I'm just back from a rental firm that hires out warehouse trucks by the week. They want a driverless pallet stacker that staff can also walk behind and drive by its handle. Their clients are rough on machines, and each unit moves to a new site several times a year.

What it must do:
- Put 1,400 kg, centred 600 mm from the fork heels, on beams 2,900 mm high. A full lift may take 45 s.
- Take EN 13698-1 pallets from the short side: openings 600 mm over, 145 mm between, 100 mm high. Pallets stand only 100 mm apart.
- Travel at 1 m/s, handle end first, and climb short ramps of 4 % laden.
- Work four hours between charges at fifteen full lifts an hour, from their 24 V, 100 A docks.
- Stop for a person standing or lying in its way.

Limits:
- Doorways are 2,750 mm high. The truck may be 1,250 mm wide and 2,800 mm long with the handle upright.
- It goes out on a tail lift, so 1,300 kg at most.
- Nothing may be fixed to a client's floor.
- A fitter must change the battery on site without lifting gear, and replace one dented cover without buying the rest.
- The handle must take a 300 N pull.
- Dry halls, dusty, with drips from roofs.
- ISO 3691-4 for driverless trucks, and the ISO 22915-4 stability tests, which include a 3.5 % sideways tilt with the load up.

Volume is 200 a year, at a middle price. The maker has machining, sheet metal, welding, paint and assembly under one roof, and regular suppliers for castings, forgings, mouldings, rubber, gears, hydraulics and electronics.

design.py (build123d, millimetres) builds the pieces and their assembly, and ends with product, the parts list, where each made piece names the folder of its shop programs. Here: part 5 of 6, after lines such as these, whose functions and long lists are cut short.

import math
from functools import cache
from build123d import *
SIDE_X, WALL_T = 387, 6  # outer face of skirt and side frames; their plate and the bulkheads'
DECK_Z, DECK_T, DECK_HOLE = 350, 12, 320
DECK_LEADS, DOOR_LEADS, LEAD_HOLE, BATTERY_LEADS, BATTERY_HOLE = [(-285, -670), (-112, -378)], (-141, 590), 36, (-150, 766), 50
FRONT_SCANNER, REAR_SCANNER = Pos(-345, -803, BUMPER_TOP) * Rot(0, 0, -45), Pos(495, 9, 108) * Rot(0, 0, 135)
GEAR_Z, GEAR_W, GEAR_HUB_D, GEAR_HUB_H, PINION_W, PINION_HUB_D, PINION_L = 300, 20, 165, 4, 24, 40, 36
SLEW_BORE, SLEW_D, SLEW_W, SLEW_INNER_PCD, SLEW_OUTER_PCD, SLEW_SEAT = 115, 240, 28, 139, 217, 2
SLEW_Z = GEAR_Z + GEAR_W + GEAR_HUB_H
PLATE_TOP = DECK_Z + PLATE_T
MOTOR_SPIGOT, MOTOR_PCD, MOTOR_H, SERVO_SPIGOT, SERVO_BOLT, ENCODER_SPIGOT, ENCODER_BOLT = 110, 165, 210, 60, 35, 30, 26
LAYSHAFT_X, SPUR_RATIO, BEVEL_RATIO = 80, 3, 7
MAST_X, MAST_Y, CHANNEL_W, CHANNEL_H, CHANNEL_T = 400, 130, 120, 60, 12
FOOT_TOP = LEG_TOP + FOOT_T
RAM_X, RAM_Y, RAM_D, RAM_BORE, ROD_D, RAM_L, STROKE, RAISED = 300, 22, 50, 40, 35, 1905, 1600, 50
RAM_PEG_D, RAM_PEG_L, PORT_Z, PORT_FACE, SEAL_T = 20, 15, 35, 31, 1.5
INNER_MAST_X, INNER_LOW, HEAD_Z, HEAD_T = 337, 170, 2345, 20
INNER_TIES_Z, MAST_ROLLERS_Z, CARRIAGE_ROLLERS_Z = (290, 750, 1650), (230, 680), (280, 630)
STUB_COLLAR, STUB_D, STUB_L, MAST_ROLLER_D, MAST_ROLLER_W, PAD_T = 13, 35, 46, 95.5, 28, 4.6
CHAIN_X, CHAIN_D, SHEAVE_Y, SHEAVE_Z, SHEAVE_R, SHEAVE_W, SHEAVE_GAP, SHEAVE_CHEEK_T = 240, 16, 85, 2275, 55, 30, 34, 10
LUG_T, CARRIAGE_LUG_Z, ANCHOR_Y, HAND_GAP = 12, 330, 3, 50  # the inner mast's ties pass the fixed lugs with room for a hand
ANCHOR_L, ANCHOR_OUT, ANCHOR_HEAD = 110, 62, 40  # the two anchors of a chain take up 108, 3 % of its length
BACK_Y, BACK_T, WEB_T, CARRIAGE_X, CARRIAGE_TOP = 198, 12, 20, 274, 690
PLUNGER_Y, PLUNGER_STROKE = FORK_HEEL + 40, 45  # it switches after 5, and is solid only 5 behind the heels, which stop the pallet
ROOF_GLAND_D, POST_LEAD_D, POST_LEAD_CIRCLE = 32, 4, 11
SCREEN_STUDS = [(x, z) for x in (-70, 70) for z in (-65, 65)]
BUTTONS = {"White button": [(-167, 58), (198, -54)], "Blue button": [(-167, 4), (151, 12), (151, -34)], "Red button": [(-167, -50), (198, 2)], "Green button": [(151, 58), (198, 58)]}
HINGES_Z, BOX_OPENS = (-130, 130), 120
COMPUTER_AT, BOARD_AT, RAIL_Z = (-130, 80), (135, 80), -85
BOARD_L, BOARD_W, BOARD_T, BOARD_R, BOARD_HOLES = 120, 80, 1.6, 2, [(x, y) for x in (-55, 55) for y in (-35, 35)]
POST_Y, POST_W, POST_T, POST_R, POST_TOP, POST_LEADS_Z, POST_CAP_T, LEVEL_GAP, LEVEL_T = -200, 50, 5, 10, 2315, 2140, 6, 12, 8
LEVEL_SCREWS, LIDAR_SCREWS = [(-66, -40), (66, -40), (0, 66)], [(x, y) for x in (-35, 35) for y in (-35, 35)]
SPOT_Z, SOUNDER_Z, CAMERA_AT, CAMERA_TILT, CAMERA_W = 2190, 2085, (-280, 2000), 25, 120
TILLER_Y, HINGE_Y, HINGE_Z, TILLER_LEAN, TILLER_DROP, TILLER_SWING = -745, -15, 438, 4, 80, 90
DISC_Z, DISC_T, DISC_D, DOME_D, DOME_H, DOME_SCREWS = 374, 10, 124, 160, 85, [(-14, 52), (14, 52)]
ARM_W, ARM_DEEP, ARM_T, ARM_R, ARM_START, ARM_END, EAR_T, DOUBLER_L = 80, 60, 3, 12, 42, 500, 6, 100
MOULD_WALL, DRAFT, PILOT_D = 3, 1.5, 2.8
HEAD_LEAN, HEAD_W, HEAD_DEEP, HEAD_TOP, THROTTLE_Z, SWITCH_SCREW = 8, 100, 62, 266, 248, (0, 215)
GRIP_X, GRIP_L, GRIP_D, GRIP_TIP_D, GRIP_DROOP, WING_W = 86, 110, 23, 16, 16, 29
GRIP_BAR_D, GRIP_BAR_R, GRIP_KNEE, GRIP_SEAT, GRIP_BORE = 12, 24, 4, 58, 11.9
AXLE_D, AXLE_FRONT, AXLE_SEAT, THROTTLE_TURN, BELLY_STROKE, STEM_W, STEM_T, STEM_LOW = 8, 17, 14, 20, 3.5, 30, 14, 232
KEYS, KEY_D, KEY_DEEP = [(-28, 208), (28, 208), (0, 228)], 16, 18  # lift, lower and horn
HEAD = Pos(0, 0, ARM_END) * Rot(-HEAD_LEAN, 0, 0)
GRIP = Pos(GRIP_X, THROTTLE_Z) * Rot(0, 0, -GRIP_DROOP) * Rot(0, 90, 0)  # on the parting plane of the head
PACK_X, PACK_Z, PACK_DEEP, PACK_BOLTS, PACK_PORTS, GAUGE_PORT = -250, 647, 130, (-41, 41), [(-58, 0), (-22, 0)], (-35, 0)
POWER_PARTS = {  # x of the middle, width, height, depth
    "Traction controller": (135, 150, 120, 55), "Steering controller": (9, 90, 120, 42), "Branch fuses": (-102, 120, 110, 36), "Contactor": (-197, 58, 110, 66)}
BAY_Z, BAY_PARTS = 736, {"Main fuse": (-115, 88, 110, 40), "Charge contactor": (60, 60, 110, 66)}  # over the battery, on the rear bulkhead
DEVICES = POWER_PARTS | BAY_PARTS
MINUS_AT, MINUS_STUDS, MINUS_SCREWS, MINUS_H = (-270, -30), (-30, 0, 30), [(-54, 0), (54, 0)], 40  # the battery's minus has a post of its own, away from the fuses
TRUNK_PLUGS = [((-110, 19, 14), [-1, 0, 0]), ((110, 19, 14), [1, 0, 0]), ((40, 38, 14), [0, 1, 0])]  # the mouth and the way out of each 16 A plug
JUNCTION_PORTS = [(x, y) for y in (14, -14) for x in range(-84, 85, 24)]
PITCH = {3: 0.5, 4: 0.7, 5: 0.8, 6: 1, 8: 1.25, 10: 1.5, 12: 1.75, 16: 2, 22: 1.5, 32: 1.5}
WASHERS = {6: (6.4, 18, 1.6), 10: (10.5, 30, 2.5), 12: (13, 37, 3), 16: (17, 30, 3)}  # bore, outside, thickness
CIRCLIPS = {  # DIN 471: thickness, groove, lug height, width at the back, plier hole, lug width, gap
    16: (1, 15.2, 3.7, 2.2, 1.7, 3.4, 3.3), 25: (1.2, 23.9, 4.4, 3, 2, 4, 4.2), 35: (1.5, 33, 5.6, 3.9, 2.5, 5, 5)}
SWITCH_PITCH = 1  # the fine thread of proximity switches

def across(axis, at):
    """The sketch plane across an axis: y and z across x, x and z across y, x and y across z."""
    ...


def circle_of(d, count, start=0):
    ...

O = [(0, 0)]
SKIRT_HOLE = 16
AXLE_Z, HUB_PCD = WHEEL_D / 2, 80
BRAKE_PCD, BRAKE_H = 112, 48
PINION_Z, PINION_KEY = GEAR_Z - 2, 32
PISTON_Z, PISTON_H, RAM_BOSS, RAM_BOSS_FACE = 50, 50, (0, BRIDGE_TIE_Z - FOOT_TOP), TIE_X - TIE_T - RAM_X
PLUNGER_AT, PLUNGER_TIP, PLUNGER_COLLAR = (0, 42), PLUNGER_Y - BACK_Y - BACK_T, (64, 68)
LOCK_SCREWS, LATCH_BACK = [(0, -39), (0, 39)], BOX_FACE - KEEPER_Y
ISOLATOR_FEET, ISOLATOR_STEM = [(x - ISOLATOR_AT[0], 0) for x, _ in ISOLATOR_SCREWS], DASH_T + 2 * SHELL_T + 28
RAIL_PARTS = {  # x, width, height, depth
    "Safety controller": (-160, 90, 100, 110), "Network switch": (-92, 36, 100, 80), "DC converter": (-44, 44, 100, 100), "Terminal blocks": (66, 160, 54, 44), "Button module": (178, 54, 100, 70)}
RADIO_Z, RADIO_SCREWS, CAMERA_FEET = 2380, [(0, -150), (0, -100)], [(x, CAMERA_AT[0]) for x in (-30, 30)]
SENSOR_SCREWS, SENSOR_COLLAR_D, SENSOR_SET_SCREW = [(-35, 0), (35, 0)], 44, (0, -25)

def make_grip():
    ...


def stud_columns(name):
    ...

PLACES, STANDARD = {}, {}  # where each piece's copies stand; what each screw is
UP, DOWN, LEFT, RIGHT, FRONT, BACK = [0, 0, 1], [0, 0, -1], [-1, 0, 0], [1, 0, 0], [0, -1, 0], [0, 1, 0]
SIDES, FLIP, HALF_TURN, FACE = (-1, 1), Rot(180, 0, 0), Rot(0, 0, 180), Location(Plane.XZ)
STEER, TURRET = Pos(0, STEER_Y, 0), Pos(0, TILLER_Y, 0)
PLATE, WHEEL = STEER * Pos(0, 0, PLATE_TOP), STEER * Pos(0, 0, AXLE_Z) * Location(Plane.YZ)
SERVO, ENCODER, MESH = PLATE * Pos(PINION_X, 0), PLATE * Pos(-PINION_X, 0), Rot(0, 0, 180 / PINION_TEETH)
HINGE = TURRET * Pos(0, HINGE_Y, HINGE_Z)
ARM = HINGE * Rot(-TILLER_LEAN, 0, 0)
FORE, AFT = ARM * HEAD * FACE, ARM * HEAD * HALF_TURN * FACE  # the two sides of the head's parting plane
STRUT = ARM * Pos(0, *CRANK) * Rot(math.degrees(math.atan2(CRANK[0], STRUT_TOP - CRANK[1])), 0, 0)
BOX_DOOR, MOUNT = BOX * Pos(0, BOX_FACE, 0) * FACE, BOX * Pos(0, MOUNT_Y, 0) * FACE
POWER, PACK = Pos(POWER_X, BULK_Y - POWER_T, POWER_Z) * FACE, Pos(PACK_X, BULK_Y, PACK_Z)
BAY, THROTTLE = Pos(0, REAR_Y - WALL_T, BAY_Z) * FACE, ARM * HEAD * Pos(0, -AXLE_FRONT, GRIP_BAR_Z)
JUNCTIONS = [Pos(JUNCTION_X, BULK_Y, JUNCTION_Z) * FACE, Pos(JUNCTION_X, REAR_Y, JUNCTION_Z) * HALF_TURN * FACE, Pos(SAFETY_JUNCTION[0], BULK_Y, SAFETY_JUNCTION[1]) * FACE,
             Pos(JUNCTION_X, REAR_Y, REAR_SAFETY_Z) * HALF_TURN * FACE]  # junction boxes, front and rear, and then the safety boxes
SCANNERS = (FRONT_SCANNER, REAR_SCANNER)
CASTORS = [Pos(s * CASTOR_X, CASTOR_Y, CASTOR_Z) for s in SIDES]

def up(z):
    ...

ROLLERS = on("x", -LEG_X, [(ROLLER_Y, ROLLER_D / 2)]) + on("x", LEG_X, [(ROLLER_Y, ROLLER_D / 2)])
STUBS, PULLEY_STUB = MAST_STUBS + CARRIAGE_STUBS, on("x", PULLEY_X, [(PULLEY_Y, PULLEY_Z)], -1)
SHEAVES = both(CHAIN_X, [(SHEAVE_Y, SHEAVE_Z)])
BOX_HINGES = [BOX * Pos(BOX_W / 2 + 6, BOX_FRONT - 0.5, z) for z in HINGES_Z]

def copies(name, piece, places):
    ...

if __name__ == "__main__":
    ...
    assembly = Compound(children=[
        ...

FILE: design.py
        *copies("Grip", make_grip(), [AFT * GRIP, FORE * GRIP]),  # Grip
    ])

    # ------------------------------------------------------------ what the pieces are
    WHITE, DARK, GREY, HOOD_GREY, RED = "#ecebe4 paint", "#33363b paint", "#5d6064 paint", "#55575a plastic", "#e8452e plastic"
    S235, S355, DC01 = "mild steel S235", "structural steel S355", "steel DC01"

    def made(material, finish, *names):
        return {name: {"folder": name.lower().replace(" ", "_"), "material": material, "finish": finish} for name in names}

    def bought(what, finish, grams, *threads, material="steel"):
        return {"bought": what, "finish": finish, "grams": grams, "material": material, **({"threads": sum(threads, [])} if threads else {})}

    def thread(d, axis, points, start, end, male=False, pitch=None):
        spot = lambda at, p: list(across(axis, at).from_local_coords(p))
        return [{"male": male, "d": d, "pitch": pitch or PITCH[d], "from": spot(start, p), "to": spot(end, p)} for p in points]

    def panel_part(what, finish, grams, deep=18):
        return bought(what, finish, grams, thread(22, "z", O, 0, -deep, True), material="PA6")

    def bearing(name, what, grams):
        return {f"{name} outer ring": bought(what, "ground steel", round(0.65 * grams)), f"{name} inner ring": bought(what, "ground steel", round(0.35 * grams))}

    def push_in(hole, wall, grams):
        return bought(f"push-in rubber grommet {hole} x {hole - 5}, {wall} mm panel", "black rubber", grams, material="rubber EPDM")

    def large_washer(d, grams, finish="zinc steel"):
        return bought(f"large washer ISO 7093 M{d}, " + " x ".join(map(str, WASHERS[d])), finish, grams)

    def clip(d, grams):
        t, groove = CIRCLIPS[d][:2]
        return bought(f"shaft circlip DIN 471 {d} x {t}, groove {groove} x {t + 0.1:.1f}", "blackened spring steel", grams, material="spring steel") | {"flexible": True}

    GEARBOX, SLEWING = "vertical spur and bevel wheel gearbox 21:1, 300 N m, oil filled", "sealed crossed roller slewing bearing 115 x 240 x 28, static 135 kN"
    MOTOR, BRAKE, STEERER = "traction induction motor 24 V 1.5 kW, 1800 rpm, 8 N m", "spring-applied brake 16 N m, 24 V, bore 20", "servo gear motor 24 V 400 W, planetary 40:1, with encoder"
    PACK_NAME, RAM = "hydraulic power pack 24 V 2.2 kW, 2.5 ml/rev, 20 MPa, 6 l tank, with check, lowering and flow valves, relief valve set and sealed at 16.5 MPa", "single-acting hydraulic cylinder 40/35 x 1600, 200 bar, with foot peg, side boss and hose-burst valve"
    CASTOR, SWITCHES, STRUT_NAME = "spring-loaded stabiliser castor 100 x 50 polyurethane, 450 kg, static 1100 kg, with adjustable hard stop, travel 2", "tiller switch unit 24 V, PL d, CANopen Safety, with spring-centred two-channel throttle axle and sprung belly button of 2 NC", "gas spring with eyes 10/22, stroke 40, length 204, 1300 N, oil damped to 20 mm/s over its whole extension"
    LIDAR, SCREEN, ANGLE, ABSOLUTE = "navigation lidar 360 degrees, Ethernet with PoE, 10 W", "touch screen 7 inch, 24 V 8 W", "two-channel hollow-shaft angle sensor 24 V, 2 x 4 to 20 mA, bore 25", "redundant absolute multi-turn safety encoder 58 mm, PL d, CANopen Safety, 24 V"
    PANEL_NUT = bought("panel nut M22 x 1.5", "grey plastic", 3, thread(22, "z", O, 0, 4), material="PA6")
    LATCH, PLUNGER = "recessed quarter-turn cam latch 80 x 92, IP65, with detent and adjustable grip", "spring plunger limit switch 24 V, 15 N, travel 45, switching after 5"
    pieces = {
        **made(S355, WHITE, "Floor", "Front bulkhead", "Rear bulkhead", "Side frame", "Deck rib", "Deck", "Castor plate"),
        **made(S235, WHITE, "Skirt", "Hump lid", "Hood tab", "Sill", "Bumper band", "Bumper top", "Bumper ledge", "Skirt facing", "Tube doubler", "Cheek", "Cheek rim", "Kick strip", "Scanner arm", "Scanner seat", "Scanner stay", "Scanner guard", "Guard foot", "Guard lid", "Tiller tube"),
        **made(S355, WHITE, "Tiller ear", "Tiller spine", "Grip bar", "Grip plate", "Strut spacer"),
        **made(DC01, WHITE, "Left door", "Right door"),
        **made(S355, DARK, "Leg", "Leg tie", "Roller cheek", "Foot plate", "Outer upright", "Lower tie", "Box tie", "Bridge tie", "Top tie", "Anchor lug", "Mast lug", "Inner upright", "Inner tie", "Head plate", "Head fascia",
               "Sheave cheek", "Pulley cheek", "Roller stub", "Carriage back", "Carriage cheek", "Carriage lug", "Carriage rib", "Carriage gusset",
               "Fork web", "Fork tie", "Fork blade", "Spindle", "Turret disc", "Turret lug", "Stop block"),
        **made(S235, DARK, "Fork conduit", "Mast cap", "Shelf", "Post", "Post cap", "Lidar hoop", "Radio bracket", "Camera bracket", "Dash"),
        **made(S235, "#a9abad paint", "Cross bar"),
        **made(DC01, GREY, "Box wrapper", "Box side", "Box frame", "Box lip", "Latch keeper", "Box door"),
        **made("galvanised steel DX51D", "zinc steel", "Mounting plate", "Mast shim"),
        **made(S355, "blackened steel", "Drive plate", "Tiller housing"),
        **made("alloy steel 42CrMo4", "blackened steel", "Ring gear", "Steering pinion"),
        **made("steel C45", "blackened steel", "Roller axle", "Sheave", "Sheave pin", "Hinge pin"),
        **made("free-cutting steel 11SMnPb30", "zinc steel", "Roller spacer", "Sheave spacer", "Levelling spacer"),
        **made("acetal (POM)", "black plastic", "Encoder pinion", "Thrust pad", "Cable pulley", "Crank spacer", "Grip"),
        **made("aluminium 5052-H32", "aluminium", "Power plate", "Levelling plate"),
        **made("ABS", HOOD_GREY, "Hood", "Top cover"),
        **made("ABS", "#6c6e71 plastic", "Instrument panel"),
        **made("PA6-GF30", "#ecebe4 plastic", "Yoke front", "Yoke back"),
        **made("ABS", "#ecebe4 plastic", "Tiller foot"),
        **made("ABS", HOOD_GREY, "Head front", "Head back"),
        **made("ABS", "#2c2d30 plastic", "Turret dome"),
        **made("FR4", "green plastic", "Output board"),
        **{name: {"bought": f"{standard} {'M' * (standard != 'TAPPING')}{d}x{length}"} for name, (standard, d, length) in STANDARD.items()},
        "Anchor nut": {"bought": "ISO4032 M16"}, "Anchor lock nut": {"bought": "ISO4035 M16"}, "Anchor top nut": {"bought": "ISO4035 M16"},
        "Aerial nut": {"bought": "ISO4035 M8"}, "Seat nut": {"bought": "ISO4032 M6"}, "Radio bracket nut": {"bought": "ISO4032 M5"},
        "Stop pin": bought("hardened dowel pin 10 m6 x 22, steel, ISO 8734", "ground steel", 13, material="hardened steel"),
        "Strut pin": bought("hardened dowel pin 8 m6 x 80, steel, ISO 8734", "ground steel", 31, material="hardened steel"),
        "Axle pin": bought("slotted spring pin 5 x 40, ISO 8752", "blackened spring steel", 4, material="spring steel"), "Roller shim": bought("shim ring DIN 988, 20 x 28 x 1", "steel", 2.4),
        "Sheave shim": bought("shim ring DIN 988, 25 x 35 x 1", "steel", 3.7), "Sheave pin shim": bought("shim ring DIN 988, 25 x 35 x 2", "steel", 7.4),
        "Stub circlip": clip(35, 4), "Sheave circlip": clip(25, 1.9), "Spindle circlip": clip(35, 4), "Hinge circlip": clip(16, 0.7),
        **bearing("Roller bearing", "sealed ball bearing 6204-2RS, 20 x 47 x 14", 106), **bearing("Spindle bearing", "sealed ball bearing 6007-2RS, 35 x 62 x 14", 155),
        **bearing("Sheave bearing", "double-row ball bearing 3305-2RS, 25 x 62 x 25.4", 350), **bearing("Mast roller", "sealed mast roller bearing 35 x 95.5 x 28, lightly crowned tread, static 45 kN", 1200),
        "Key": bought("parallel key DIN6885 A 6 x 6 x 20, steel C45", "steel", 5), "Pinion key": bought("parallel key DIN6885 A 6 x 6 x 32, steel C45", "steel", 9),
        "Pinion washer": bought("large washer ISO 7093 M8, 8.4 x 24 x 2", "zinc steel", 6),
        "Dash clinch nut": {"bought": "CLINCH M6"}, "Small clinch nut": {"bought": "CLINCH M4"}, "Foot washer": {"bought": "ISO7089 M16"},
        "Cover washer": large_washer(6, 3, "blackened steel"), "Battery washer": large_washer(6, 3, "blackened steel"),
        "Tie washer": large_washer(10, 12), "Ram washer": large_washer(10, 12), "Mast washer": large_washer(12, 22), "Rod washer": large_washer(12, 22),
        "Hood buffer": bought("rubber washer 5.3 x 16 x 2", "black rubber", 0.5, material="rubber EPDM"),
        "Lead grommet": push_in(18, WALL_T, 2), "Deck grommet": push_in(LEAD_HOLE, DECK_T, 6), "Bulkhead grommet": push_in(BATTERY_HOLE, WALL_T, 6),
        "Frame grommet": push_in(LEAD_HOLE, WALL_T, 4), "Skirt grommet": push_in(SKIRT_HOLE, WALL_T + 1, 2), "Carriage grommet": push_in(20, BACK_T, 3), "Post grommet": push_in(24, POST_T, 3),
        "Hose clamp": bought("two-part block clamp for three lines of 12", "black plastic", 55, material="PP"), "Conduit bush": bought("rubber lead bush for square tube 12 x 1.5", "black rubber", 1, material="rubber EPDM"),
        "Hinge bush": bought("wrapped composite bush 16 x 18 x 12", "bronze", 5),
        "Door standoff": bought("male-female hexagon standoff M6 x 30 + 10, 10 across flats, brass", "brass", 20, thread(6, "z", O, -1.5, -10, True), thread(6, "z", O, 30, 18), material="brass"),
        "Board standoff": bought("male-female hexagon standoff M3 x 10 + 6, 5.5 across flats, brass", "brass", 2, thread(3, "z", O, -0.75, -6, True), thread(3, "z", O, 10, 4), material="brass"),
        "Button nut": PANEL_NUT, "Box nut": PANEL_NUT, "Dash nut": PANEL_NUT,
        "Safety edge": bought("safety edge 34 x 30 with sealed switch core and snap-in foot, 8k2", "black rubber", 2400, material="rubber EPDM"),
        "Edge rail": bought("carrier rail 25 x 10 for the safety edge, rolled and drilled to the bumper", "aluminium", 730, material="aluminium"),
        "Load roller": bought("polyurethane load roller 80 x 92 on a steel core, 1000 kg", "#a8402c plastic", 1300),
        "Castor top": bought(CASTOR, "zinc steel", 750), "Castor fork": bought(CASTOR, "zinc steel", 750), "Castor wheel": bought(CASTOR, "#a8402c plastic", 1050),
        "Gear case": bought(GEARBOX, "#2f4f7a paint", 15000, thread(8, "z", circle_of(SLEW_INNER_PCD, 12, 15), GEAR_Z, GEAR_Z - 14), material="ductile iron"),
        "Gear input": bought(GEARBOX, "steel", 600), "Gear layshaft": bought(GEARBOX, "steel", 1900), "Gear axle": bought(GEARBOX, "steel", 4000, thread(10, "z", circle_of(HUB_PCD, 5), 10, 23)),
        "Drive wheel": bought("polyurethane drive wheel 250 x 80 on an iron centre, 1200 kg", "#a8402c plastic", 9000),
        "Slewing outer ring": bought(SLEWING, "ground steel", 3971, thread(8, "z", circle_of(SLEW_OUTER_PCD, 12, 15), SLEW_W, 0)), "Slewing inner ring": bought(SLEWING, "ground steel", 2829),
        "Traction stator": bought(MOTOR, "aluminium", 12500, thread(6, "z", circle_of(BRAKE_PCD, 3), MOTOR_H, MOTOR_H - 14)), "Traction rotor": bought(MOTOR, "steel", 6500),
        "Brake magnet": bought(BRAKE, "zinc steel", 2300, thread(4, "z", [(0, -34), (0, 34)], BRAKE_H, BRAKE_H - 10)), "Brake disc": bought(BRAKE, "blackened steel", 300),
        "Traction encoder": bought("redundant incremental safety encoder 24 V, 64 pulses, PL d, two separate systems with inverted lines and a third output for the drive, bore 10", "black plastic", 90, material="PA6"),
        "Steering motor": bought(STEERER, "black paint", 4300), "Steering shaft": bought(STEERER, "steel", 500, thread(8, "z", O, PINION_Z - PLATE_TOP + 0.5, PINION_Z - PLATE_TOP + 18)),
        "Steering encoder": bought(ABSOLUTE, "aluminium", 380, material="aluminium"), "Encoder shaft": bought(ABSOLUTE, "steel", 80),
        "Home switch": bought("inductive proximity switch M12 x 1 with lock nut, 24 V", "brass", 40, thread(12, "z", O, 0, -41, True, SWITCH_PITCH), material="brass"),

        "Tilt switch": bought("inductive proximity switch M8 x 1 with lock nut, 24 V, range 2", "stainless steel", 12, thread(8, "z", O, -LUG_T, 0, True, SWITCH_PITCH), material="stainless steel"),
        "Valve block": bought(PACK_NAME, "aluminium", 3000, thread(10, "y", [(x, 0) for x in PACK_BOLTS], 0, -18), thread(16, "x", PACK_PORTS, 65, 53, pitch=1.5),
                              thread(16, "y", [GAUGE_PORT], -PACK_DEEP, 12 - PACK_DEEP, pitch=1.5), material="aluminium"),
        "Oil tank": bought(PACK_NAME, "white plastic", 7000, material="HDPE"), "Pump motor": bought(PACK_NAME, "black paint", 8500),
        "Traction controller": bought("AC traction controller 24 V 180 A, CAN, with two-channel safe torque off", "black plastic", 1200, material="aluminium"),
        "Steering controller": bought("servo steering controller 24 V 50 A, CAN, with two-channel safe torque off", "black plastic", 600, material="aluminium"),
        "Contactor": bought("main contactor 24 V 400 A, with mirror contact", "grey plastic", 900, material="PA6"),
        "Charge contactor": bought("two-pole contactor 24 V 125 A, normally open, with mirror contact", "grey plastic", 600, material="PA6"),
        "Main fuse": bought("two-way fuse holder with common input, 300 A main fuse, 125 A charge fuse and barrier", "white plastic", 320, material="PA6"),
        "Minus post": bought("insulated minus post 400 A with three studs", "black plastic", 190, material="PA6"),
        "Terminal boot": bought("push-on insulating terminal boot for a stud of 10 and cable to 70 mm2", "red rubber", 12, material="rubber EPDM"),
        "Branch fuses": bought("fuse holder on a 400 A bar with 150, 200 and 50 A fuses, minus post behind a barrier and separate 15 A control fuse", "white plastic", 480, material="PA6"),
        "Junction box": bought("harness junction box 24 V with three unfused 16 A trunk plugs and 16 keyed M12 sockets, each with a 2 A fuse", "black plastic", 450, material="PA6"),
        "Safety box": bought("safe input and output module 24 V, IP67, PL d, CANopen Safety, with 16 A trunk plugs and 16 two-channel M12 sockets for contacts, counters, 4 to 20 mA and 2 A outputs", "yellow plastic", 600, material="PA6"),
        "Battery": bought("lithium iron phosphate traction battery 24 V 210 Ah in a steel case, 400 A peak, with BMS protection and thermistor", "#2b2d30 paint", 130000),
        "Ram barrel": bought(RAM, DARK, 11600, thread(10, "x", [RAM_BOSS], RAM_BOSS_FACE, RAM_BOSS_FACE - 15), thread(16, "x", [(0, PORT_Z)], -PORT_FACE, 12 - PORT_FACE, pitch=1.5)),
        "Ram rod": bought(RAM, "chrome", 16400, thread(12, "z", O, HEAD_Z - FOOT_TOP - PISTON_Z - RAISED, HEAD_Z - FOOT_TOP - PISTON_Z - RAISED - 25)),
        "Hose fitting": bought("hydraulic hose fitting M16 x 1.5, 250 bar", "zinc steel", 60, thread(16, "z", O, 0, -12, True, 1.5)),
        "Port seal": bought("bonded seal M16, 16.7 x 24 x 1.5, steel and NBR", "zinc steel", 2),
        "Pressure sensor": bought("two-channel pressure sensor 25 MPa, M16 x 1.5, 24 V, 2 x 4 to 20 mA", "stainless steel", 110, thread(16, "z", O, 0, -12, True, 1.5), material="stainless steel"),
        "Chain anchor": bought("anchor bolt M16 x 110 for leaf chain BL534", "blackened steel", 345, thread(16, "z", O, 0, -ANCHOR_L, True)),
        "Height encoder": bought("redundant draw-wire safety encoder 4 m, PL d, CANopen Safety, 24 V", "aluminium", 700, material="aluminium"), "Mast switch": bought("diffuse photoelectric switch 32 x 40, 24 V, range 150", "white plastic", 50, material="PA6"),
        "Fork sensor": bought("photoelectric fork tip sensor 24 V", "black plastic", 40, thread(5, "z", [(-15, 0), (15, 0)], 0, -12), material="PA6"),
        "Pallet switch": bought(PLUNGER, "yellow plastic", 170, material="PA6"), "Pallet plunger": bought(PLUNGER, "stainless steel", 80, material="stainless steel"),
        "Hinge pin leaf": bought("weld-on lift-off hinge 60 mm, with a stop at 120 degrees", GREY, 30), "Hinge eye leaf": bought("weld-on lift-off hinge 60 mm, with a stop at 120 degrees", GREY, 28),
        "Door latch": bought(LATCH, "#4a4d5c plastic", 110, thread(4, "z", LOCK_SCREWS, 0, 5), material="PA6"), "Latch cam": bought(LATCH, "#4a4d5c paint", 75, material="zinc die-cast"),
        "Screen housing": bought(SCREEN, "#7c7e80 plastic", 480, thread(4, "z", SCREEN_STUDS, 0, 4.6), material="ABS"), "Screen glass": bought(SCREEN, "white plastic", 70, material="glass"),
        **{name: panel_part(f"lit push button 22 mm, 24 V, {name.split()[0].lower()}", colour, 35) for name, colour in zip(BUTTONS, ("white plastic", "#2f62b5 plastic", "#c8322a plastic", "#35b56a plastic"))},
        "Side button": panel_part("push button 22 mm, 1 NO, metal", "stainless steel", 35), "Stop button": panel_part("emergency stop button 22 mm, 40 mm head, twist release, 2 NC", "red plastic", 60),
        "Roof lamp": panel_part("LED dome lamp 52 mm, 24 V 2 W, green", "#4dff4d plastic", 50), "Cable gland": panel_part("cable gland M22 x 1.5 for one cable of 9 to 13, IP68", "black plastic", 12, 14),
        "Roof gland": bought("cable gland M32 x 1.5 with sealing insert for 7 cables of 4, IP68", "black plastic", 32, thread(ROOF_GLAND_D, "z", O, 0, -14, True), material="PA6"),
        "Roof gland nut": bought("gland lock nut M32 x 1.5", "grey plastic", 5, thread(ROOF_GLAND_D, "z", O, 0, 6), material="PA6"),
        "Door gasket": bought("self-adhesive closed-cell EPDM foam strip 14 x 8, 2 m", "black foam", 30, material="foam"),
        "Key switch": panel_part("key switch 22 mm, 24 V 16 A, with two screw terminals", "chrome", 60), "Service socket": panel_part("service socket 22 mm, CAN", "black plastic", 30),
        "Isolator": bought("push-pull battery isolator 24 V 400 A", "black plastic", 480, thread(5, "z", ISOLATOR_FEET, 0, -12), thread(6, "z", O, ISOLATOR_STEM, ISOLATOR_STEM + 12, True), material="PA6"),
        "Isolator knob": bought("red mushroom knob 62, M6", RED, 60, thread(6, "z", O, 0, 14), material="PA6"),
        "Gauge": bought("battery gauge and hour meter 52 mm, 24 V", "#3a3b3e plastic", 110, thread(52, "z", O, 0, -30, True, 1.5), material="ABS"),
        "Gauge nut": bought("ring nut M52 x 1.5", "black plastic", 10, thread(52, "z", O, 0, 8, pitch=1.5), material="PA6"),
        "Computer": bought("fanless navigation computer 24 V 30 W, with CAN, RS-485, Ethernet and 16 inputs", "black anodised aluminium", 1500, material="aluminium"), "Rail": bought("top-hat rail EN 60715, 35 x 7.5 x 460", "zinc steel", 160),
        "Safety controller": bought("safety controller 24 V, two channels, PL d, with speed monitor, CANopen Safety, Ethernet, 12 inputs, 4 relay outputs and rail clip", "yellow plastic", 450, material="PC"), "Network switch": bought("PoE Ethernet switch, 24 V input, 8 ports, IEEE 802.3af, 60 W, with rail clip", "black plastic", 300, material="PC"),
        "DC converter": bought("isolated DC converter 24 V to 24 V 10 A, with rail clip", "aluminium", 600, material="aluminium"), "Terminal blocks": bought("row of terminal blocks 2.5 mm2 for 46 ways, ten with fuses and 18 double-level, each with rail clip", "grey plastic", 420, material="PA6"),
        "Button module": bought("CAN input and output module 24 V, 16 inputs and 16 outputs of 0.5 A, with its own 24 V and 0 V terminals and rail clip", "grey plastic", 220, material="PC"),
        "Lidar base": bought(LIDAR, "#2a48a8 paint", 600, thread(5, "z", LIDAR_SCREWS, 0, 10), material="aluminium"), "Lidar head": bought(LIDAR, "#b8242a plastic", 200, material="PC"),
        "Aerial": bought("stub aerial 2.4 and 5 GHz, M8", "black plastic", 15, thread(8, "z", O, 0, -10, True), material="ABS"),
        "Radio": bought("outdoor wireless client, Ethernet with PoE, 6 W", "#9a9c9e plastic", 600, thread(5, "z", RADIO_SCREWS, 0, 10), material="ABS"),
        "Speaker": bought("voice speaker 24 V 10 W", "black plastic", 300, thread(5, "z", [(-22, 0), (22, 0)], 0, -10), material="ABS"),
        "Spot lamp": bought("blue LED spot lamp 24 V 6 W", "#3a3c40 paint", 420, material="aluminium"), "Sounder": bought("horn 24 V 1 A", "black plastic", 200, material="ABS"),
        "Camera": bought("depth camera, Ethernet with PoE, 5 W", "aluminium", 300, *(thread(5, "x", O, s * CAMERA_W / 2, s * (CAMERA_W / 2 - 10)) for s in SIDES), material="aluminium"),
        "Scanner": bought("safety laser scanner 270 degrees, 24 V 5 W, field 3 m, on a bracket adjustable by 5 degrees", "#1d1d1f plastic", 800, material="PC"),
        "Battery indicator": bought("battery indicator 24 V", "black plastic", 90, thread(4, "z", [(-48, 0), (48, 0)], 0, 5), material="ABS"),
        "Charging contacts": bought("charging contact plate 24 V 100 A, two poles", "black plastic", 400, thread(4, "z", [(-150, 0), (150, 0)], 0, 6), material="PA6"),
        "Swing sensor": bought(ANGLE, "black plastic", 70, material="PA6"), "Swing sensor rotor": bought(ANGLE, "aluminium", 50, thread(4, "y", [SENSOR_SET_SCREW], SENSOR_COLLAR_D / 2, 12.5), material="aluminium"),
        "Strut rod": bought(STRUT_NAME, "chrome", 80), "Strut tube": bought(STRUT_NAME, "black paint", 130),
        "Tiller switches": bought(SWITCHES, "black plastic", 260, thread(5, "z", [SWITCH_SCREW], HEAD_DEEP / 2 - MOULD_WALL, HEAD_DEEP / 2 - MOULD_WALL - 12), material="PA6"),
        "Throttle axle": bought(SWITCHES, "steel", 50), "Belly pad": bought(SWITCHES, RED, 70, material="PA6"), "Throttle wing": bought("push-on throttle wing for a flatted axle of 8", RED, 40, material="PA6"),
        "Tiller key": bought("sealed push button 16 mm, 2 NO, IP67", "black plastic", 6, thread(KEY_D, "z", O, 0, -10, True, SWITCH_PITCH), material="PA6"),
        "Tiller key nut": bought("panel nut M16 x 1", "brass", 3, thread(KEY_D, "z", O, 0, 3, pitch=SWITCH_PITCH), material="brass"),
    }

    # ------------------------------------------------------------ how they go together
    def each(*names):
        """The copies of these pieces; "Pin:1,3" picks some."""
        return [f"{name}-{k}" for name, _, some in (n.partition(":") for n in names) for k in (some.split(",") if some else range(1, len(PLACES[name]) + 1))]

    def place_of(copy):
        name, _, k = copy.rpartition("-")
        return PLACES[name][int(k) - 1]

    def along(frame, way=UP):
        return [round(v, 6) for v in (frame * Pos(*way)).position - frame.position]

    def at(frame, *point):
        return [round(v, 3) for v in (frame * Pos(*point or (0, 0, 0))).position]

    def put(way, travel, *names):
        return [{"put": each(*names), "from": way, "travel": travel}]

    def slide(travel, *names):
        """Each copy comes along its own z, or against it for a negative travel; those of one direction share a step."""
        ways = {}
        for copy in each(*names):
            ways.setdefault(tuple(along(place_of(copy), UP if travel > 0 else DOWN)), []).append(copy)
        return [{"put": some, "from": list(way), "travel": abs(travel)} for way, some in ways.items()]

    def drive(*names):
        return [step for name in names for step in slide(STANDARD[name.partition(":")[0]][2] + 3, name)]

    def thread_in(path, *names):
        return [{"put": each(*names), "path": path}]

    def start(*names):
        return [{"put": each(*names)}]

    def group(name, way, travel, *steps):
        return [{"group": name, "steps": sum(steps, [])}, {"put": ["@" + name], **({"from": way, "travel": travel} if travel else {"path": way})}]

    def join(how, *pairs):
        """Joins copies one to one, or all of a piece to a single copy."""
        return [[a, b, how] for some, others in ((each(p), each(q)) for p, q in pairs) for a, b in zip(some, others * len(some))]

    def rings(name, k):
        return f"{name} outer ring:{k}", f"{name} inner ring:{k}"

    def rollers(*numbers):
        return [step for k in numbers for step in slide(36, *rings("Mast roller", k)) + slide(8, f"Stub circlip:{k}") + slide(14, f"Thrust pad:{k}")]

    def anchors(*numbers):
        return [step for k in numbers for step in group(f"anchor {k}", UP, 55, start(f"Chain anchor:{k}"), slide(-60, f"Anchor top nut:{k}")) + slide(40, f"Anchor nut:{k}") + slide(25, f"Anchor lock nut:{k}")]

    OUT, INTO_BAY = {1: LEFT, 2: RIGHT}, [[0, -90, 0], [0, 0, 270]]
    # Every screw and nut in steel is set with medium thread locker; the chain anchors have lock nuts.
    chassis = [
        start("Floor"), put(DOWN, 60, "Leg"), put(DOWN, 60, "Leg tie"), put(FRONT, 60, "Front bulkhead"), put(UP, 60, "Rear bulkhead"), put(LEFT, 60, "Side frame:1"), put(RIGHT, 60, "Side frame:2"),
        put(LEFT, 30, "Roller cheek:1,3"), put(RIGHT, 30, "Roller cheek:2,4"), put(FRONT, 60, "Deck rib"), put(FRONT, 500, "Deck"), put(DOWN, 150, "Castor plate"), put(FRONT, 450, "Skirt"),
        put(UP, 30, "Hump lid", "Hood tab"), put(LEFT, 30, "Sill:1"), put(RIGHT, 30, "Sill:2"), put(FRONT, 60, "Bumper ledge"),
        group("bumper", FRONT, 200, start("Bumper band"), put(UP, 20, "Bumper top")), drive("Bumper screw"),
        slide(18, "Lead grommet:1,2", "Deck grommet", "Bulkhead grommet", "Frame grommet", "Skirt grommet"), put(DOWN, 20, "Hose clamp"), drive("Hose clamp screw"),
        *(group(f"load roller {k}", BACK, 120, start(f"Load roller:{k}"), slide(20, *rings("Roller bearing", 2 * k - 1)), slide(20, *rings("Roller bearing", 2 * k))) for k in OUT),
        put(BACK, 80, "Roller spacer"), put(BACK, 80, "Roller shim"), put(LEFT, 140, "Roller axle:1"), put(RIGHT, 140, "Roller axle:2"), put(UP, 50, "Axle pin"),
        *(put(DOWN, 140, f"Castor top:{k}", f"Castor fork:{k}", f"Castor wheel:{k}") for k in OUT), slide(140, "Castor bolt")]
    drive_unit = [
        group("drive unit", UP, 700, start("Gear case", "Gear input", "Gear layshaft", "Gear axle"), put(LEFT, 90, "Drive wheel"), drive("Wheel bolt"), put(UP, 60, "Ring gear"), drive("Home target"),
              put(UP, 40, "Slewing outer ring", "Slewing inner ring"), drive("Inner ring bolt"), put(UP, 30, "Drive plate"), drive("Outer ring bolt"),
              group("traction motor", UP, 70, start("Traction stator", "Traction rotor"), put(RIGHT, 8, "Key")), drive("Motor bolt"),
              put(UP, 70, "Brake magnet", "Brake disc"), drive("Brake screw"), put(UP, 25, "Traction encoder"), drive("Traction encoder screw"),
              put(UP, 80, "Steering motor", "Steering shaft"), drive("Steering motor screw"), put(along(MESH, RIGHT), 8, "Pinion key"), put(DOWN, 40, "Steering pinion"), put(DOWN, 10, "Pinion washer"), drive("Pinion screw"),
              put(UP, 90, "Steering encoder", "Encoder shaft"), drive("Steering encoder screw"), put(DOWN, 40, "Encoder pinion"), drive("Encoder set screw"), put(UP, 45, "Home switch")),
        drive("Deck bolt"), put(UP, 440, "Safety box"), put(UP, 350, "Junction box"), thread_in([[0, -50, 0], [0, 0, 420]], "Junction screw:1,2,5,6"), drive("Junction screw:3,4,7,8"),
        put(UP, 520, "Valve block", "Oil tank", "Pump motor"), drive("Pack bolt"), slide(6, "Port seal:3,4,5"), slide(16, "Hose fitting:3,4", "Pressure sensor"),
        group("power panel", UP, 240, start("Power plate"), put(FRONT, 20, *POWER_PARTS), drive("Controller screw")), drive("Power plate screw"), thread_in(INTO_BAY, *BAY_PARTS, "Minus post"), thread_in(INTO_BAY, "Bay screw"), thread_in(INTO_BAY, "Terminal boot"),
        group("tiller bearing", UP, 80, start("Tiller housing"), put(DOWN, 20, *rings("Spindle bearing", 1)), put(UP, 20, *rings("Spindle bearing", 2)), put(UP, 20, "Stop pin")), drive("Housing screw")]
    # In service a ram comes out with the mast in place: the inner mast is hoisted and propped, and its two bolts and its hose are undone.
    mast = [
        group("outer mast", BACK, 300, start("Foot plate"), put(UP, 30, "Outer upright"), put(FRONT, 30, "Lower tie", "Box tie", "Bridge tie", "Top tie", "Mast lug"), put(UP, 70, "Anchor lug"), anchors(1, 2),
              put(UP, 20, "Height encoder"), drive("Height encoder screw"), put(FRONT, 20, "Mast switch"), drive("Mast switch screw")),
        put(UP, 320, "Mast shim"), slide(10, "Foot washer", "Mast washer"), drive("Foot bolt", "Mast bolt"), thread_in(INTO_BAY, "Tie washer"), thread_in(INTO_BAY, "Tie bolt"),
        *(thread_in([[0, 0, RAM_PEG_L + 5], [-5 * s, 0, 0], [0, 300, 0]], f"Ram barrel:{k}", f"Ram rod:{k}") for k, s in zip(OUT, SIDES)), slide(10, "Ram washer"), drive("Ram bolt"),
        slide(6, "Port seal:1,2"), slide(16, "Hose fitting:1,2"),
        group("inner mast", UP, 2400, start("Head plate"), put(DOWN, 30, "Sheave cheek", "Pulley cheek"), put(FRONT, 20, "Head fascia"), put(DOWN, 30, "Inner upright"), put(FRONT, 20, "Inner tie"),
              slide(15, "Roller stub:1,2,3,4,9"), rollers(1, 2, 3, 4),
              *(group(f"sheave {k}", DOWN, 120, start(f"Sheave:{k}"), slide(32, *rings("Sheave bearing", k)), *(slide(10, f"Sheave {part}:{2 * k - 1},{2 * k}") for part in ("spacer", "shim"))) for k in OUT),
              put(DOWN, 60, "Sheave pin shim"), slide(-64, "Sheave pin"), slide(8, "Sheave circlip"), slide(34, "Cable pulley"), slide(8, "Stub circlip:9"),
              group("carriage", DOWN, 600, start("Carriage back"), put(FRONT, 30, "Carriage cheek"), put(FRONT, 100, "Carriage gusset", "Carriage rib"), put(FRONT, 100, "Carriage lug"), put(BACK, 30, "Fork web"), put(BACK, 110, "Fork tie"), put(UP, 20, "Fork conduit"), put(UP, 330, "Fork blade"), slide(18, "Carriage grommet"), slide(9, "Conduit bush"),
                    slide(15, "Roller stub:5,6,7,8"), rollers(5, 6, 7, 8), anchors(3, 4),
                    put(DOWN, 30, "Fork sensor"), drive("Fork sensor screw"), put(BACK, 20, "Pallet switch", "Pallet plunger"), drive("Pallet switch screw"))),
        slide(10, "Rod washer"), drive("Rod bolt"), put(UP, 70, "Mast cap"), drive("Cap screw")]
    controls = [
        group("box", FRONT, 60, start("Box wrapper"), put(LEFT, 20, "Box side:1"), put(RIGHT, 20, "Box side:2"), put(FRONT, 50, "Latch keeper"), put(RIGHT, 20, "Hinge pin leaf"),
              group("seal frame", FRONT, 30, start("Box frame"), put(FRONT, 20, "Box lip:1"), put(FRONT, 20, "Box lip:2")),
              group("mounting plate", [[0, 0, 8], [0, -280, 0]], None, start("Mounting plate"), slide(6, "Small clinch nut:1,2,3,4,5,6"), put(FRONT, 20, "Computer", "Rail"), drive("Computer screw", "Rail screw"), slide(9, "Board standoff"),
                    put(FRONT, 10, "Output board"), drive("Board screw"), put(FRONT, 12, *RAIL_PARTS))),
        drive("Box bolt"), slide(50, "Side button", "Stop button"), slide(28, "Roof lamp", "Cable gland", "Roof gland"),
        *(thread_in([along(place_of(nut), [0, 0, 70]), [0, 0, 15], [0, -220, 0]], nut.replace("-", ":")) for nut in each("Box nut", "Roof gland nut")),
        group("box door", [[0, 0, 25], [0, -120, 0]], None, start("Box door"), put(RIGHT, 20, "Hinge eye leaf"), put(BACK, 30, "Door gasket"), put(FRONT, 45, "Screen housing", "Screen glass"), put(FRONT, 40, "Door latch", "Latch cam"), drive("Door fitting screw"),
              slide(45, *BUTTONS), slide(45, "Button nut")),
        group("post", FRONT, 300, start("Shelf"), put(UP, 20, "Post"), put(UP, 20, "Post cap"), put(UP, 20, "Lidar hoop"), slide(14, "Post grommet", "Lead grommet:3")), drive("Shelf bolt"),
        put(UP, 20, "Levelling spacer"), group("lidar", FRONT, 160, start("Levelling plate"), put(UP, 20, "Lidar base", "Lidar head"), drive("Lidar screw")), drive("Levelling screw"),
        group("cross bar", FRONT, 220, start("Cross bar"), put(UP, 20, "Radio bracket"), drive("Radio bracket screw"), slide(10, "Radio bracket nut"), put(UP, 20, "Radio"), drive("Radio screw"), put(DOWN, 60, "Speaker"), drive("Speaker screw"), slide(12, "Aerial"), slide(50, "Aerial nut")),
        drive("Bar screw"), put(FRONT, 20, "Spot lamp", "Sounder"), drive("Post screw"), put(UP, 20, "Camera bracket"), drive("Camera foot screw"), put(FRONT, 60, "Camera"), drive("Camera pivot screw")]
    # In service the battery is unplugged under the top cover and drawn out sideways on to a trolley, once the left door and kick strip are off.
    # With the top cover and the cheeks off and the tiller pulled down, the hood tips forward and lifts away.
    covers = [
        put(LEFT, 850, "Battery"), slide(10, "Battery washer"), drive("Battery bolt"),
        group("dash", UP, 150, start("Dash"), slide(10, "Dash clinch nut", "Small clinch nut:7,8,9"), slide(-60, "Isolator"), drive("Isolator screw"),
              slide(20, "Instrument panel"), drive("Panel screw"), slide(50, "Gauge", "Key switch", "Service socket"), slide(45, "Gauge nut", "Dash nut")), drive("Dash screw"),
        slide(10, "Hood buffer:1,2"), put(FRONT, 400, "Hood"), slide(10, "Hood buffer:3,4"), drive("Hood screw"),
        put(UP, 90, "Top cover"), slide(10, "Cover washer"), drive("Cover screw"), slide(16, "Isolator knob"),
        *(group(f"cheek {k}", OUT[k], 50, start(f"Cheek:{k}"), put(OUT[3 - k], 20, f"Cheek rim:{k}")) for k in OUT), *(put(OUT[k], 50, f"Kick strip:{k}") for k in OUT), drive("Cheek screw"), slide(14, "Door standoff"),
        group("left door", LEFT, 40, start("Left door"), slide(25, "Battery indicator"), drive("Side fitting screw:1,2")),
        group("right door", RIGHT, 40, start("Right door"), slide(25, "Charging contacts"), drive("Side fitting screw:3,4")), drive("Door screw"),
        put(FRONT, 60, "Skirt facing"), drive("Facing screw"),
        group("front seat", along(FRONT_SCANNER, FRONT), 100, start("Scanner seat:1"), put(along(FRONT_SCANNER, BACK), 20, "Scanner stay")), drive("Seat screw", "Stay screw"), slide(12, "Seat nut"),
        group("scanner arm", RIGHT, 40, start("Scanner arm"), slide(20, "Scanner seat:2")), drive("Scanner arm bolt"),
        *(put(along(f, FRONT), 60, f"Scanner:{k}") for k, f in zip(OUT, SCANNERS)), drive("Scanner screw"),
        *(group(f"guard {k}", along(f, FRONT), 180, start(f"Scanner guard:{k}"), put(DOWN, 10, f"Guard foot:{k}"), put(UP, 10, f"Guard lid:{k}")) for k, f in zip(OUT, SCANNERS)), drive("Guard screw"),
        put(FRONT, 1100, "Edge rail"), drive("Edge screw"), put(FRONT, 1100, "Safety edge")]
    tiller = [
        group("tiller", UP, 160, start("Turret disc"), put(DOWN, 15, "Spindle", "Stop block"), put(UP, 15, "Turret lug"), put(LEFT, 15, "Hinge bush:1"), put(RIGHT, 15, "Hinge bush:2"), slide(-13, "Tilt switch"),
              group("arm", along(ARM), 90, start("Tiller tube"), put(along(ARM, DOWN), DOUBLER_L + 10, "Tube doubler"), put(along(ARM, DOWN), 20, "Tiller ear"), slide(40, "Strut spacer"), put(along(ARM * HEAD), 55, "Tiller spine"),
                    put(along(STRUT, DOWN), 230, "Strut rod", "Strut tube"), put(RIGHT, 85, "Strut pin:2")),  # the arm is welded, reamed and stoved before the gas spring goes in
              put(RIGHT, 95, "Hinge pin"), slide(8, "Hinge circlip"), put(FRONT, 40, "Crank spacer"), put(RIGHT, 85, "Strut pin:1"),
              thread_in([along(ARM, [0, 0, 545]), along(ARM * HEAD, [0, 0, 250])], "Tiller foot"), drive("Foot screw"),
              put(BACK, 130, "Turret dome"), slide(DOME_H + 15, "Dome screw"), group("handle", along(AFT), 20, start("Grip plate"), put(along(ARM * HEAD), 20, "Grip bar")), drive("Grip plate screw"),
              group("head", along(FORE), 70, start("Head front"), put(along(AFT), 60, "Tiller switches", "Throttle axle", "Belly pad"), drive("Switch screw")),
              group("head back", along(AFT), 40, start("Head back"), slide(22, "Tiller key"), slide(35, "Tiller key nut")), drive("Head screw"),
              *(thread_in([along(place_of(f"Throttle wing-{k}"), [AXLE_SEAT + 1, 0, 0]), along(place_of(f"Grip-{k}"), [0, 0, GRIP_L])], f"Throttle wing:{k}") for k in OUT),
              slide(GRIP_SEAT + 5, "Grip"), slide(50, "Yoke front", "Yoke back"), drive("Yoke screw", "Horn screw")),
        slide(40, "Spindle circlip"), put(DOWN, 40, "Swing sensor", "Swing sensor rotor"), drive("Swing sensor screw", "Swing set screw")]

    joins = join(  # MAG fillet welds; the box and the guards are TIG welded
        "weld", ("Leg", "Floor"), ("Leg", "Leg tie"), ("Leg", "Front bulkhead"), ("Leg", "Rear bulkhead"), ("Roller cheek:1,2", "Leg:1"), ("Roller cheek:3,4", "Leg:2"), ("Side frame", "Front bulkhead"), ("Side frame", "Rear bulkhead"),
        ("Deck rib", "Front bulkhead"), ("Deck rib", "Deck"), ("Deck", "Front bulkhead"), ("Side frame", "Deck"), ("Castor plate", "Deck rib"), ("Castor plate", "Skirt"), ("Side frame", "Skirt"), ("Deck", "Skirt"), ("Hump lid", "Skirt"),
        ("Floor", "Front bulkhead"), ("Floor", "Rear bulkhead"), ("Hood tab", "Deck"),
        ("Sill", "Skirt"), ("Sill", "Side frame"), ("Bumper ledge", "Skirt"), ("Bumper top", "Bumper band"),
        ("Outer upright", "Foot plate"), *(("Outer upright", tie) for tie in ("Lower tie", "Box tie", "Bridge tie", "Top tie")), ("Anchor lug", "Lower tie"), ("Mast lug", "Outer upright"),
        ("Inner upright", "Head plate"), ("Inner tie", "Inner upright:1"), ("Inner tie", "Inner upright:2"), ("Head fascia", "Head plate"), ("Sheave cheek", "Head plate"), ("Pulley cheek", "Head plate"),
        ("Roller stub:1,2", "Inner upright:1"), ("Roller stub:3,4", "Inner upright:2"), ("Roller stub:5,6", "Carriage cheek:1"), ("Roller stub:7,8", "Carriage cheek:2"), ("Roller stub:9", "Pulley cheek"),
        ("Carriage cheek", "Carriage back"), ("Carriage lug", "Carriage back"), ("Carriage lug", "Carriage cheek"), ("Carriage rib", "Carriage back"), ("Carriage cheek", "Carriage rib"),
        ("Carriage gusset", "Carriage back"), ("Carriage gusset", "Carriage cheek"), ("Fork web", "Carriage back"), ("Fork web:1,2", "Fork blade:1"), ("Fork web:3,4", "Fork blade:2"),
        ("Fork web:2,3", "Fork tie"), ("Fork tie", "Carriage back"), ("Fork conduit", "Fork blade"), ("Stop block", "Turret disc"),
        ("Box side", "Box wrapper"), ("Box frame", "Box wrapper"), ("Box side", "Box frame"), ("Box lip", "Box frame"),
        ("Latch keeper", "Box side:1"), ("Hinge pin leaf", "Box side:2"), ("Hinge eye leaf", "Box door"), ("Post", "Shelf"), ("Post cap", "Post"), ("Lidar hoop", "Post cap"),
        ("Cheek rim", "Cheek"), ("Guard lid", "Scanner guard"), ("Guard foot", "Scanner guard"), ("Scanner seat:2", "Scanner arm"), ("Scanner stay", "Scanner seat:1"),
        ("Spindle", "Turret disc"), ("Turret lug", "Turret disc"), ("Tiller ear", "Tiller tube"), ("Tube doubler", "Tiller tube"), ("Tiller ear", "Tube doubler"), ("Tiller spine", "Tiller tube"), ("Strut spacer", "Tiller tube"), ("Grip bar", "Grip plate"))
    joins += join(
        "press", ("Roller bearing outer ring:1,2", "Load roller:1"), ("Roller bearing outer ring:3,4", "Load roller:2"), ("Sheave bearing outer ring", "Sheave"), ("Spindle bearing outer ring", "Tiller housing"),
        ("Thrust pad", "Roller stub"), ("Stop pin", "Tiller housing"), ("Hinge bush", "Turret lug"), ("Strut pin:1", "Turret lug:1"), ("Strut pin:1", "Turret lug:2"), ("Strut spacer", "Strut pin:2"),
        ("Axle pin", "Roller axle"), ("Axle pin", "Roller cheek:1,4"), ("Grip", "Grip bar"), ("Throttle wing", "Throttle axle"), ("Terminal boot", "Main fuse"),
        ("Dash clinch nut", "Dash"), ("Small clinch nut:1,2,3,4,5,6", "Mounting plate"), ("Small clinch nut:7,8,9", "Dash"),
        ("Conduit bush:1,2", "Fork conduit:1"), ("Conduit bush:3,4", "Fork conduit:2"))
    joins += join(
        "snap", ("Safety edge", "Edge rail"), ("Stub circlip", "Roller stub"), ("Sheave circlip", "Sheave pin"), ("Hinge circlip", "Hinge pin"), ("Spindle circlip", "Spindle"),
        ("Lead grommet:1,2", "Side frame"), ("Lead grommet:3", "Post cap"), ("Post grommet:1", "Shelf"), ("Post grommet:2,3", "Post"),
        ("Deck grommet", "Deck"), ("Bulkhead grommet", "Front bulkhead"), ("Frame grommet", "Side frame"), ("Skirt grommet", "Skirt"), ("Carriage grommet", "Carriage back"))
    joins += join("glue", ("Door gasket", "Box door"))
    joins += join("clamp", *((name, "Rail") for name in RAIL_PARTS))

    def hinge(name, parent, frame, way=UP, **more):
        return {"name": name, "type": "hinge", "on": parent, "moves": name, "at": at(frame), "axis": along(frame, way), **more}

    def slider(name, parent, frame, span, **more):
        return {"name": name, "type": "slide", "on": parent, "moves": name, "at": at(frame), "axis": along(frame), "range": span, **more}

    HAND = {1: "left", 2: "right"}
    LIFT = [-RAISED, STROKE - RAISED]
    bodies = {
        "frame": each("Floor"),
        "steering": each("Gear case", "Ring gear", "Home target", "Slewing inner ring", "Inner ring bolt"),
        "drive wheel": each("Gear axle", "Drive wheel", "Wheel bolt"),
        "layshaft": each("Gear layshaft"),
        "traction rotor": each("Traction rotor", "Gear input", "Brake disc", "Key"),
        "steering pinion": each("Steering shaft", "Steering pinion", "Pinion key", "Pinion washer", "Pinion screw"),
        "encoder pinion": each("Encoder shaft", "Encoder pinion", "Encoder set screw"),
        **{f"{HAND[k]} castor": each(f"Castor fork:{k}") for k in HAND}, **{f"{HAND[k]} castor wheel": each(f"Castor wheel:{k}") for k in HAND},
        **{f"{HAND[k]} load roller": each(f"Load roller:{k}", f"Roller bearing outer ring:{2 * k - 1},{2 * k}") for k in HAND},
        "lift": each("Head plate", "Inner upright", "Inner tie", "Head fascia", "Sheave cheek", "Pulley cheek", "Roller stub:1,2,3,4,9", "Mast roller inner ring:1,2,3,4", "Stub circlip:1,2,3,4,9", "Thrust pad:1,2,3,4",
                     "Sheave bearing inner ring", "Sheave spacer", "Sheave shim", "Sheave pin", "Sheave pin shim", "Sheave circlip", "Ram rod", "Rod washer", "Rod bolt"),
        "carriage": each("Carriage back", "Carriage cheek", "Carriage lug", "Carriage rib", "Carriage gusset", "Fork web", "Fork tie", "Fork blade", "Fork conduit", "Conduit bush", "Carriage grommet", "Fork sensor", "Fork sensor screw", "Pallet switch", "Pallet switch screw", "Roller stub:5,6,7,8",
                         "Mast roller inner ring:5,6,7,8", "Stub circlip:5,6,7,8", "Thrust pad:5,6,7,8", "Chain anchor:3,4", "Anchor nut:3,4", "Anchor lock nut:3,4", "Anchor top nut:3,4"),
        **{f"mast roller {k}": each(f"Mast roller outer ring:{k}") for k in range(1, 9)},
        **{f"{HAND[k]} sheave": each(f"Sheave:{k}", f"Sheave bearing outer ring:{k}") for k in HAND},
        "cable pulley": each("Cable pulley"), "pallet plunger": each("Pallet plunger"),
        "tiller swing": each("Turret disc", "Spindle", "Turret lug", "Hinge bush", "Stop block", "Tilt switch", "Spindle bearing inner ring", "Spindle circlip", "Swing sensor rotor", "Swing set screw", "Turret dome", "Dome screw", "Strut pin:1", "Crank spacer"),
        "tiller tilt": each("Tiller tube", "Tube doubler", "Tiller ear", "Hinge pin", "Hinge circlip", "Strut pin:2", "Strut spacer", "Tiller foot", "Foot screw", "Tiller spine", "Yoke front", "Yoke back", "Yoke screw",
                            "Horn screw", "Head front", "Head back", "Head screw", "Tiller switches", "Switch screw", "Tiller key", "Tiller key nut", "Grip plate", "Grip plate screw", "Grip bar", "Grip"),
        "throttle": each("Throttle axle", "Throttle wing"), "belly button": each("Belly pad"),
        "strut eye": each("Strut rod"), "strut": each("Strut tube"),
        "box door": each("Box door", "Door gasket", "Hinge eye leaf", "Screen housing", "Screen glass", "Door latch", "Door fitting screw", *BUTTONS, "Button nut"), "door latch": each("Latch cam"),
    }
    joints = [
        hinge("steering", "frame", STEER * up(SLEW_Z + SLEW_W / 2), range=[-90, 90]), hinge("drive wheel", "steering", WHEEL), hinge("layshaft", "steering", STEER * Pos(LAYSHAFT_X, 0, 245)),
        hinge("traction rotor", "frame", PLATE), hinge("steering pinion", "frame", SERVO), hinge("encoder pinion", "frame", ENCODER),
        *(hinge(f"{HAND[k]} castor", "frame", CASTORS[k - 1] * up(-17)) for k in HAND), *(hinge(f"{HAND[k]} castor wheel", f"{HAND[k]} castor", place_of(f"Castor wheel-{k}")) for k in HAND),
        *(hinge(f"{HAND[k]} load roller", "frame", ROLLERS[k - 1]) for k in HAND),
        slider("lift", "frame", Pos(0, MAST_Y, MAST_ROLLERS_Z[1]), LIFT), slider("carriage", "lift", Pos(0, MAST_Y, CARRIAGE_ROLLERS_Z[1]), LIFT),
        *(hinge(f"mast roller {k + 1}", "lift" if k < 4 else "carriage", stub * up(STUB_COLLAR + MAST_ROLLER_W / 2)) for k, stub in enumerate(STUBS)),
        *(hinge(f"{HAND[k]} sheave", "lift", SHEAVES[k - 1]) for k in HAND), hinge("cable pulley", "lift", PULLEY_STUB[0] * up(STUB_COLLAR + MAST_ROLLER_W / 2)),
        slider("pallet plunger", "carriage", place_of("Pallet plunger-1") * up(PLUNGER_COLLAR[1]), [-PLUNGER_STROKE, 0], holds_by="load"),
        hinge("tiller swing", "frame", TURRET * up(DECK_Z), range=[-TILLER_SWING, TILLER_SWING]), hinge("tiller tilt", "tiller swing", HINGE, RIGHT, range=[0, TILLER_DROP], holds_by="hand"),
        hinge("strut eye", "tiller swing", STRUT, RIGHT), slider("strut", "strut eye", STRUT * up(100), [-36, 2]),
        hinge("throttle", "tiller tilt", THROTTLE, RIGHT, range=[-THROTTLE_TURN, THROTTLE_TURN], holds_by="hand"),
        slider("belly button", "tiller tilt", THROTTLE, [-BELLY_STROKE, 0], holds_by="hand"),
        hinge("box door", "frame", BOX_HINGES[0], range=[0, BOX_OPENS], after={"door latch": 90}, lifts_off=True, holds_by=["Latch cam-1", "Latch keeper-1"]),
        hinge("door latch", "box door", place_of("Latch cam-1"), range=[0, 90], holds_by=["Latch cam-1", "Door latch-1"]),
    ]

    # ------------------------------------------------------------ cables
    # Power rail, 24 V, 400 A: battery plug, 300 A main fuse, isolator, contactor and branch fuses, in 70 mm2. All drives together draw 230 A rated, and 360 A for the seconds of a start.
    #   The main fuse's four studs are all plus, each under a boot; minus goes by its own post, 100 away. Barriers stand between the studs of the other devices.
    #   Branches: traction controller 180 A peak, 200 A fuse, 35 mm2; pump 130 A, 150 A fuse, 35 mm2; steering controller 50 A peak, 50 A fuse, 10 mm2.
    # Charge rail, 24 V, 100 A: contact plate, two-pole charge contactor, 125 A fuse, battery, in 25 mm2. The strips are dead until the truck stands docked and the BMS asks for charge;
    #   the front safety box feeds that contactor's coil and reads its mirror contact, so key, stop buttons and isolator all open it.
    # Control rail, 24 V, 15 A: from ahead of the contactor to the control fuse, by a lead of its own to the 16 A key switch, and by another to the front junction box's 16 A inlet,
    #   with its 0 V from the branch fuses' minus post. Trunk and main harness carry it on through the unfused 16 A plugs to the terminal blocks, all in 2.5 mm2.
    #   It draws 5 A standing, 7 A driving and 12 A with pump coil, horn, speaker and every lamp on.
    #   Every thinner lead has its own fuse where it leaves that rail: 2 A in each socket of the junction and safety boxes (1.5 A is the most on one), 2 to 10 A in the terminal blocks.
    # Clean rail, 24 V, 10 A: the DC converter feeds fuse terminals for computer, safety controller, button module, screen and network switch, which supplies lidar, camera and radio by PoE (21 of 60 W).
    #   Every sensor outside the control box takes 24 V from its socket.
    # Bus: CAN runs from the computer through the terminal blocks to safety controller and button module, and through harness and junction boxes to both safety boxes, both controllers, gauge and BMS.
    #   The safety boxes, the steering and height encoders and the tiller's switch unit talk CANopen Safety on it (EN 50325-5); a telegram that is missing or wrong stops the truck.
    # Cores: trunk and main harness have 8 (rail 2, bus 2, pump coil, valve coil, home switch, pallet switch); the safety controller's two leads from the terminals have 2 (supply) and 4 (bus, pump, valve).
    #   Terminal ways, 27 of 46: 8 fused, 10 for 0 V, rail in, clean rail in, bus 3, pump and valve 2, home and pallet switches 2. The computer uses 2 of its 16 inputs, for those two switches.
    #   The button module takes the nine door buttons and six side buttons on 15 of its 16 inputs, and their nine lamps on 9 of its 16 outputs.
    # Front safety box, 12 of 16 sockets: both contactors with their mirror contacts, both safe torque off inputs, brake, the traction encoder's two systems, both tilt switches,
    #   swing sensor, pressure sensor and front scanner. Rear safety box, 4 of 16: rear scanner, safety edge and both fork tip sensors.
    # Traction motor: three phases of 25 mm2 from the traction controller, which has its own output of the encoder. The safety controller compares the encoder's two systems,
    #   watches their inverted lines for a broken lead, and picks the scanners' fields by speed and by the steering encoder's angle.
    # Steering motor: 4 x 4 mm2 from the steering controller, which reads the motor's encoder; the safety controller checks its angle against the steering encoder.
    # Lift: the output board switches the pump's start contactor and the lowering valve (1.5 A each) through contacts of the safety controller.
    #   1,400 kg weigh 12.8 MPa, and need 14.7 with the friction of seals, chains and rollers (0.90) and 0.5 in hoses and burst valves.
    #   At 16 MPa for more than 0.3 s on the pressure sensor the safety controller stops the pump, and the relief valve opens at 16.5, which is 115 % of the load.
    # Stop: both stop buttons go to the safety controller in two channels, scanners and safety edge by the safety boxes. It drops the contactor, whose mirror contact it reads back,
    #   and opens the safe torque off inputs of both controllers; it also cuts the brake's feed (1.2 A) on both poles. Either way alone stops the truck.
    # Safe speeds, kept by the safety controller in both modes: 1.11 m/s only tiller first, with the forks under 500 and the wheel within 10 degrees of straight; the front field then reaches 1.6 m,
    #   where the plane is 178 high. 0.6 m/s in turns. 0.3 m/s forks first, or with the forks over 500; 0.15 m/s with the forks over 1,800.
    #   In automatic travel the forks are carried at 320, so that the rear scanner looks under them and the pallet.
    #   Under hand control, while the pressure sensor shows a load, the drive is locked until the forks are at 320 or higher.
    # Tiller: a tilt switch at each ear, on test pulses of its own; the brake is freed for manual driving only between 14 and 66 degrees, while both see metal, and a disagreement locks the drive.
    #   The swing sensor's two channels set the steering controller over the bus. Throttle, belly button and the lift, lower and horn keys have two channels in the switch unit;
    #   the safety controller reads them, and its own outputs work pump, valve and horn, with or without the computer.
    # Post: the speaker goes to the computer, spot lamp, horn and roof lamps to the output board. The mast switch marks heights for the draw-wire encoder. Nothing has a fan.
    def lead(d, *way, finish="black rubber"):
        """Straight runs with bends of three and a half diameters; a body's name says what carries the points after it."""
        body, spots, through = "frame", [], []
        for step in way:
            if isinstance(step, str):
                body = step
            elif not spots or (Vector(*step) - spots[-1][1]).length > 0.1:
                spots.append((body, Vector(*step)))
        for k, (body, spot) in enumerate(spots):
            come, go = spot - spots[max(k - 1, 0)][1], spots[min(k + 1, len(spots) - 1)][1] - spot
            if not come.length or not go.length or come.get_angle(go) < 1:
                through.append([body, spot, come + go])
                continue
            reach = min(3.5 * d * max(math.tan(math.radians(come.get_angle(go)) / 2), 0.3), come.length / (1.02 if k == 1 else 2.02), go.length / (1.02 if k == len(spots) - 2 else 2.02))
            through += [[body, spot - come.normalized() * reach, come], [body, spot + go.normalized() * reach, go]]
        return {"d": d, "finish": finish, "through": [[body, [round(v, 2) for v in spot], [round(v, 4) for v in way.normalized()]] for body, spot, way in through]}

    def plug(frame, point, out=20, way=UP):
        """The first straight of a lead: from a point of a device outward."""
        return [at(frame, *point), at(frame, *(Vector(*point) + Vector(*way) * out))]

    def stud(name, k, row, out=40):
        x, _, height, deep = DEVICES[name]
        return plug(BAY if name in BAY_PARTS else POWER, (x + stud_columns(name)[k], row * (height / 2 - 25), deep), out)

    def minus(k, out):
        return plug(BAY * Pos(*MINUS_AT), (MINUS_STUDS[k], 0, MINUS_H), out)

    def trunk(box, k, out, aside=0):
        (u, v, w), way = TRUNK_PLUGS[k]
        return plug(JUNCTIONS[box], (u + aside, v, w), out, way)

    def socket(name, u, row=-1, out=30):
        """A signal plug in the bottom or top of a power device."""
        x, _, height, _ = DEVICES[name]
        return plug(BAY if name in BAY_PARTS else POWER, (x + u, row * (height / 2 - 16), 18), out, [0, row, 0])

    def port(box, k, out=24):
        return plug(JUNCTIONS[box], (*JUNCTION_PORTS[k], 32), out)

    def rail(name, u, v, out=30):
        return plug(MOUNT, (RAIL_PARTS[name][0] + u, RAIL_Z + v, RAIL_PARTS[name][3]), out)

    def board(spot, out=40):
        return plug(MOUNT * Pos(*BOARD_AT), (*spot, 10 + BOARD_T), out)

    def computer(u, out=30):
        return plug(MOUNT * Pos(*COMPUTER_AT), (u, -60, 24), out, FRONT)

    def flat(ends, **level):
        """The end of a straight, moved to another x, y or z."""
        return [level.get(axis, v) for axis, v in zip("xyz", ends[-1])]

    def jumper(d, one, other, *between, **more):
        return lead(d, *one, *between, *other[::-1], **more)

    def bridge(d, one, other, y, **more):
        """A lead between two sockets that face the same way, with its run at y."""
        return lead(d, one[0], flat(one, y=y), flat(other, y=y), other[0], **more)

    def over_pulley(x, y, z):
        return ["lift", (x, y - SHEAVE_R, z), UP], ["lift", (x, y, z + SHEAVE_R), BACK], ["lift", (x, y + SHEAVE_R, z), DOWN]
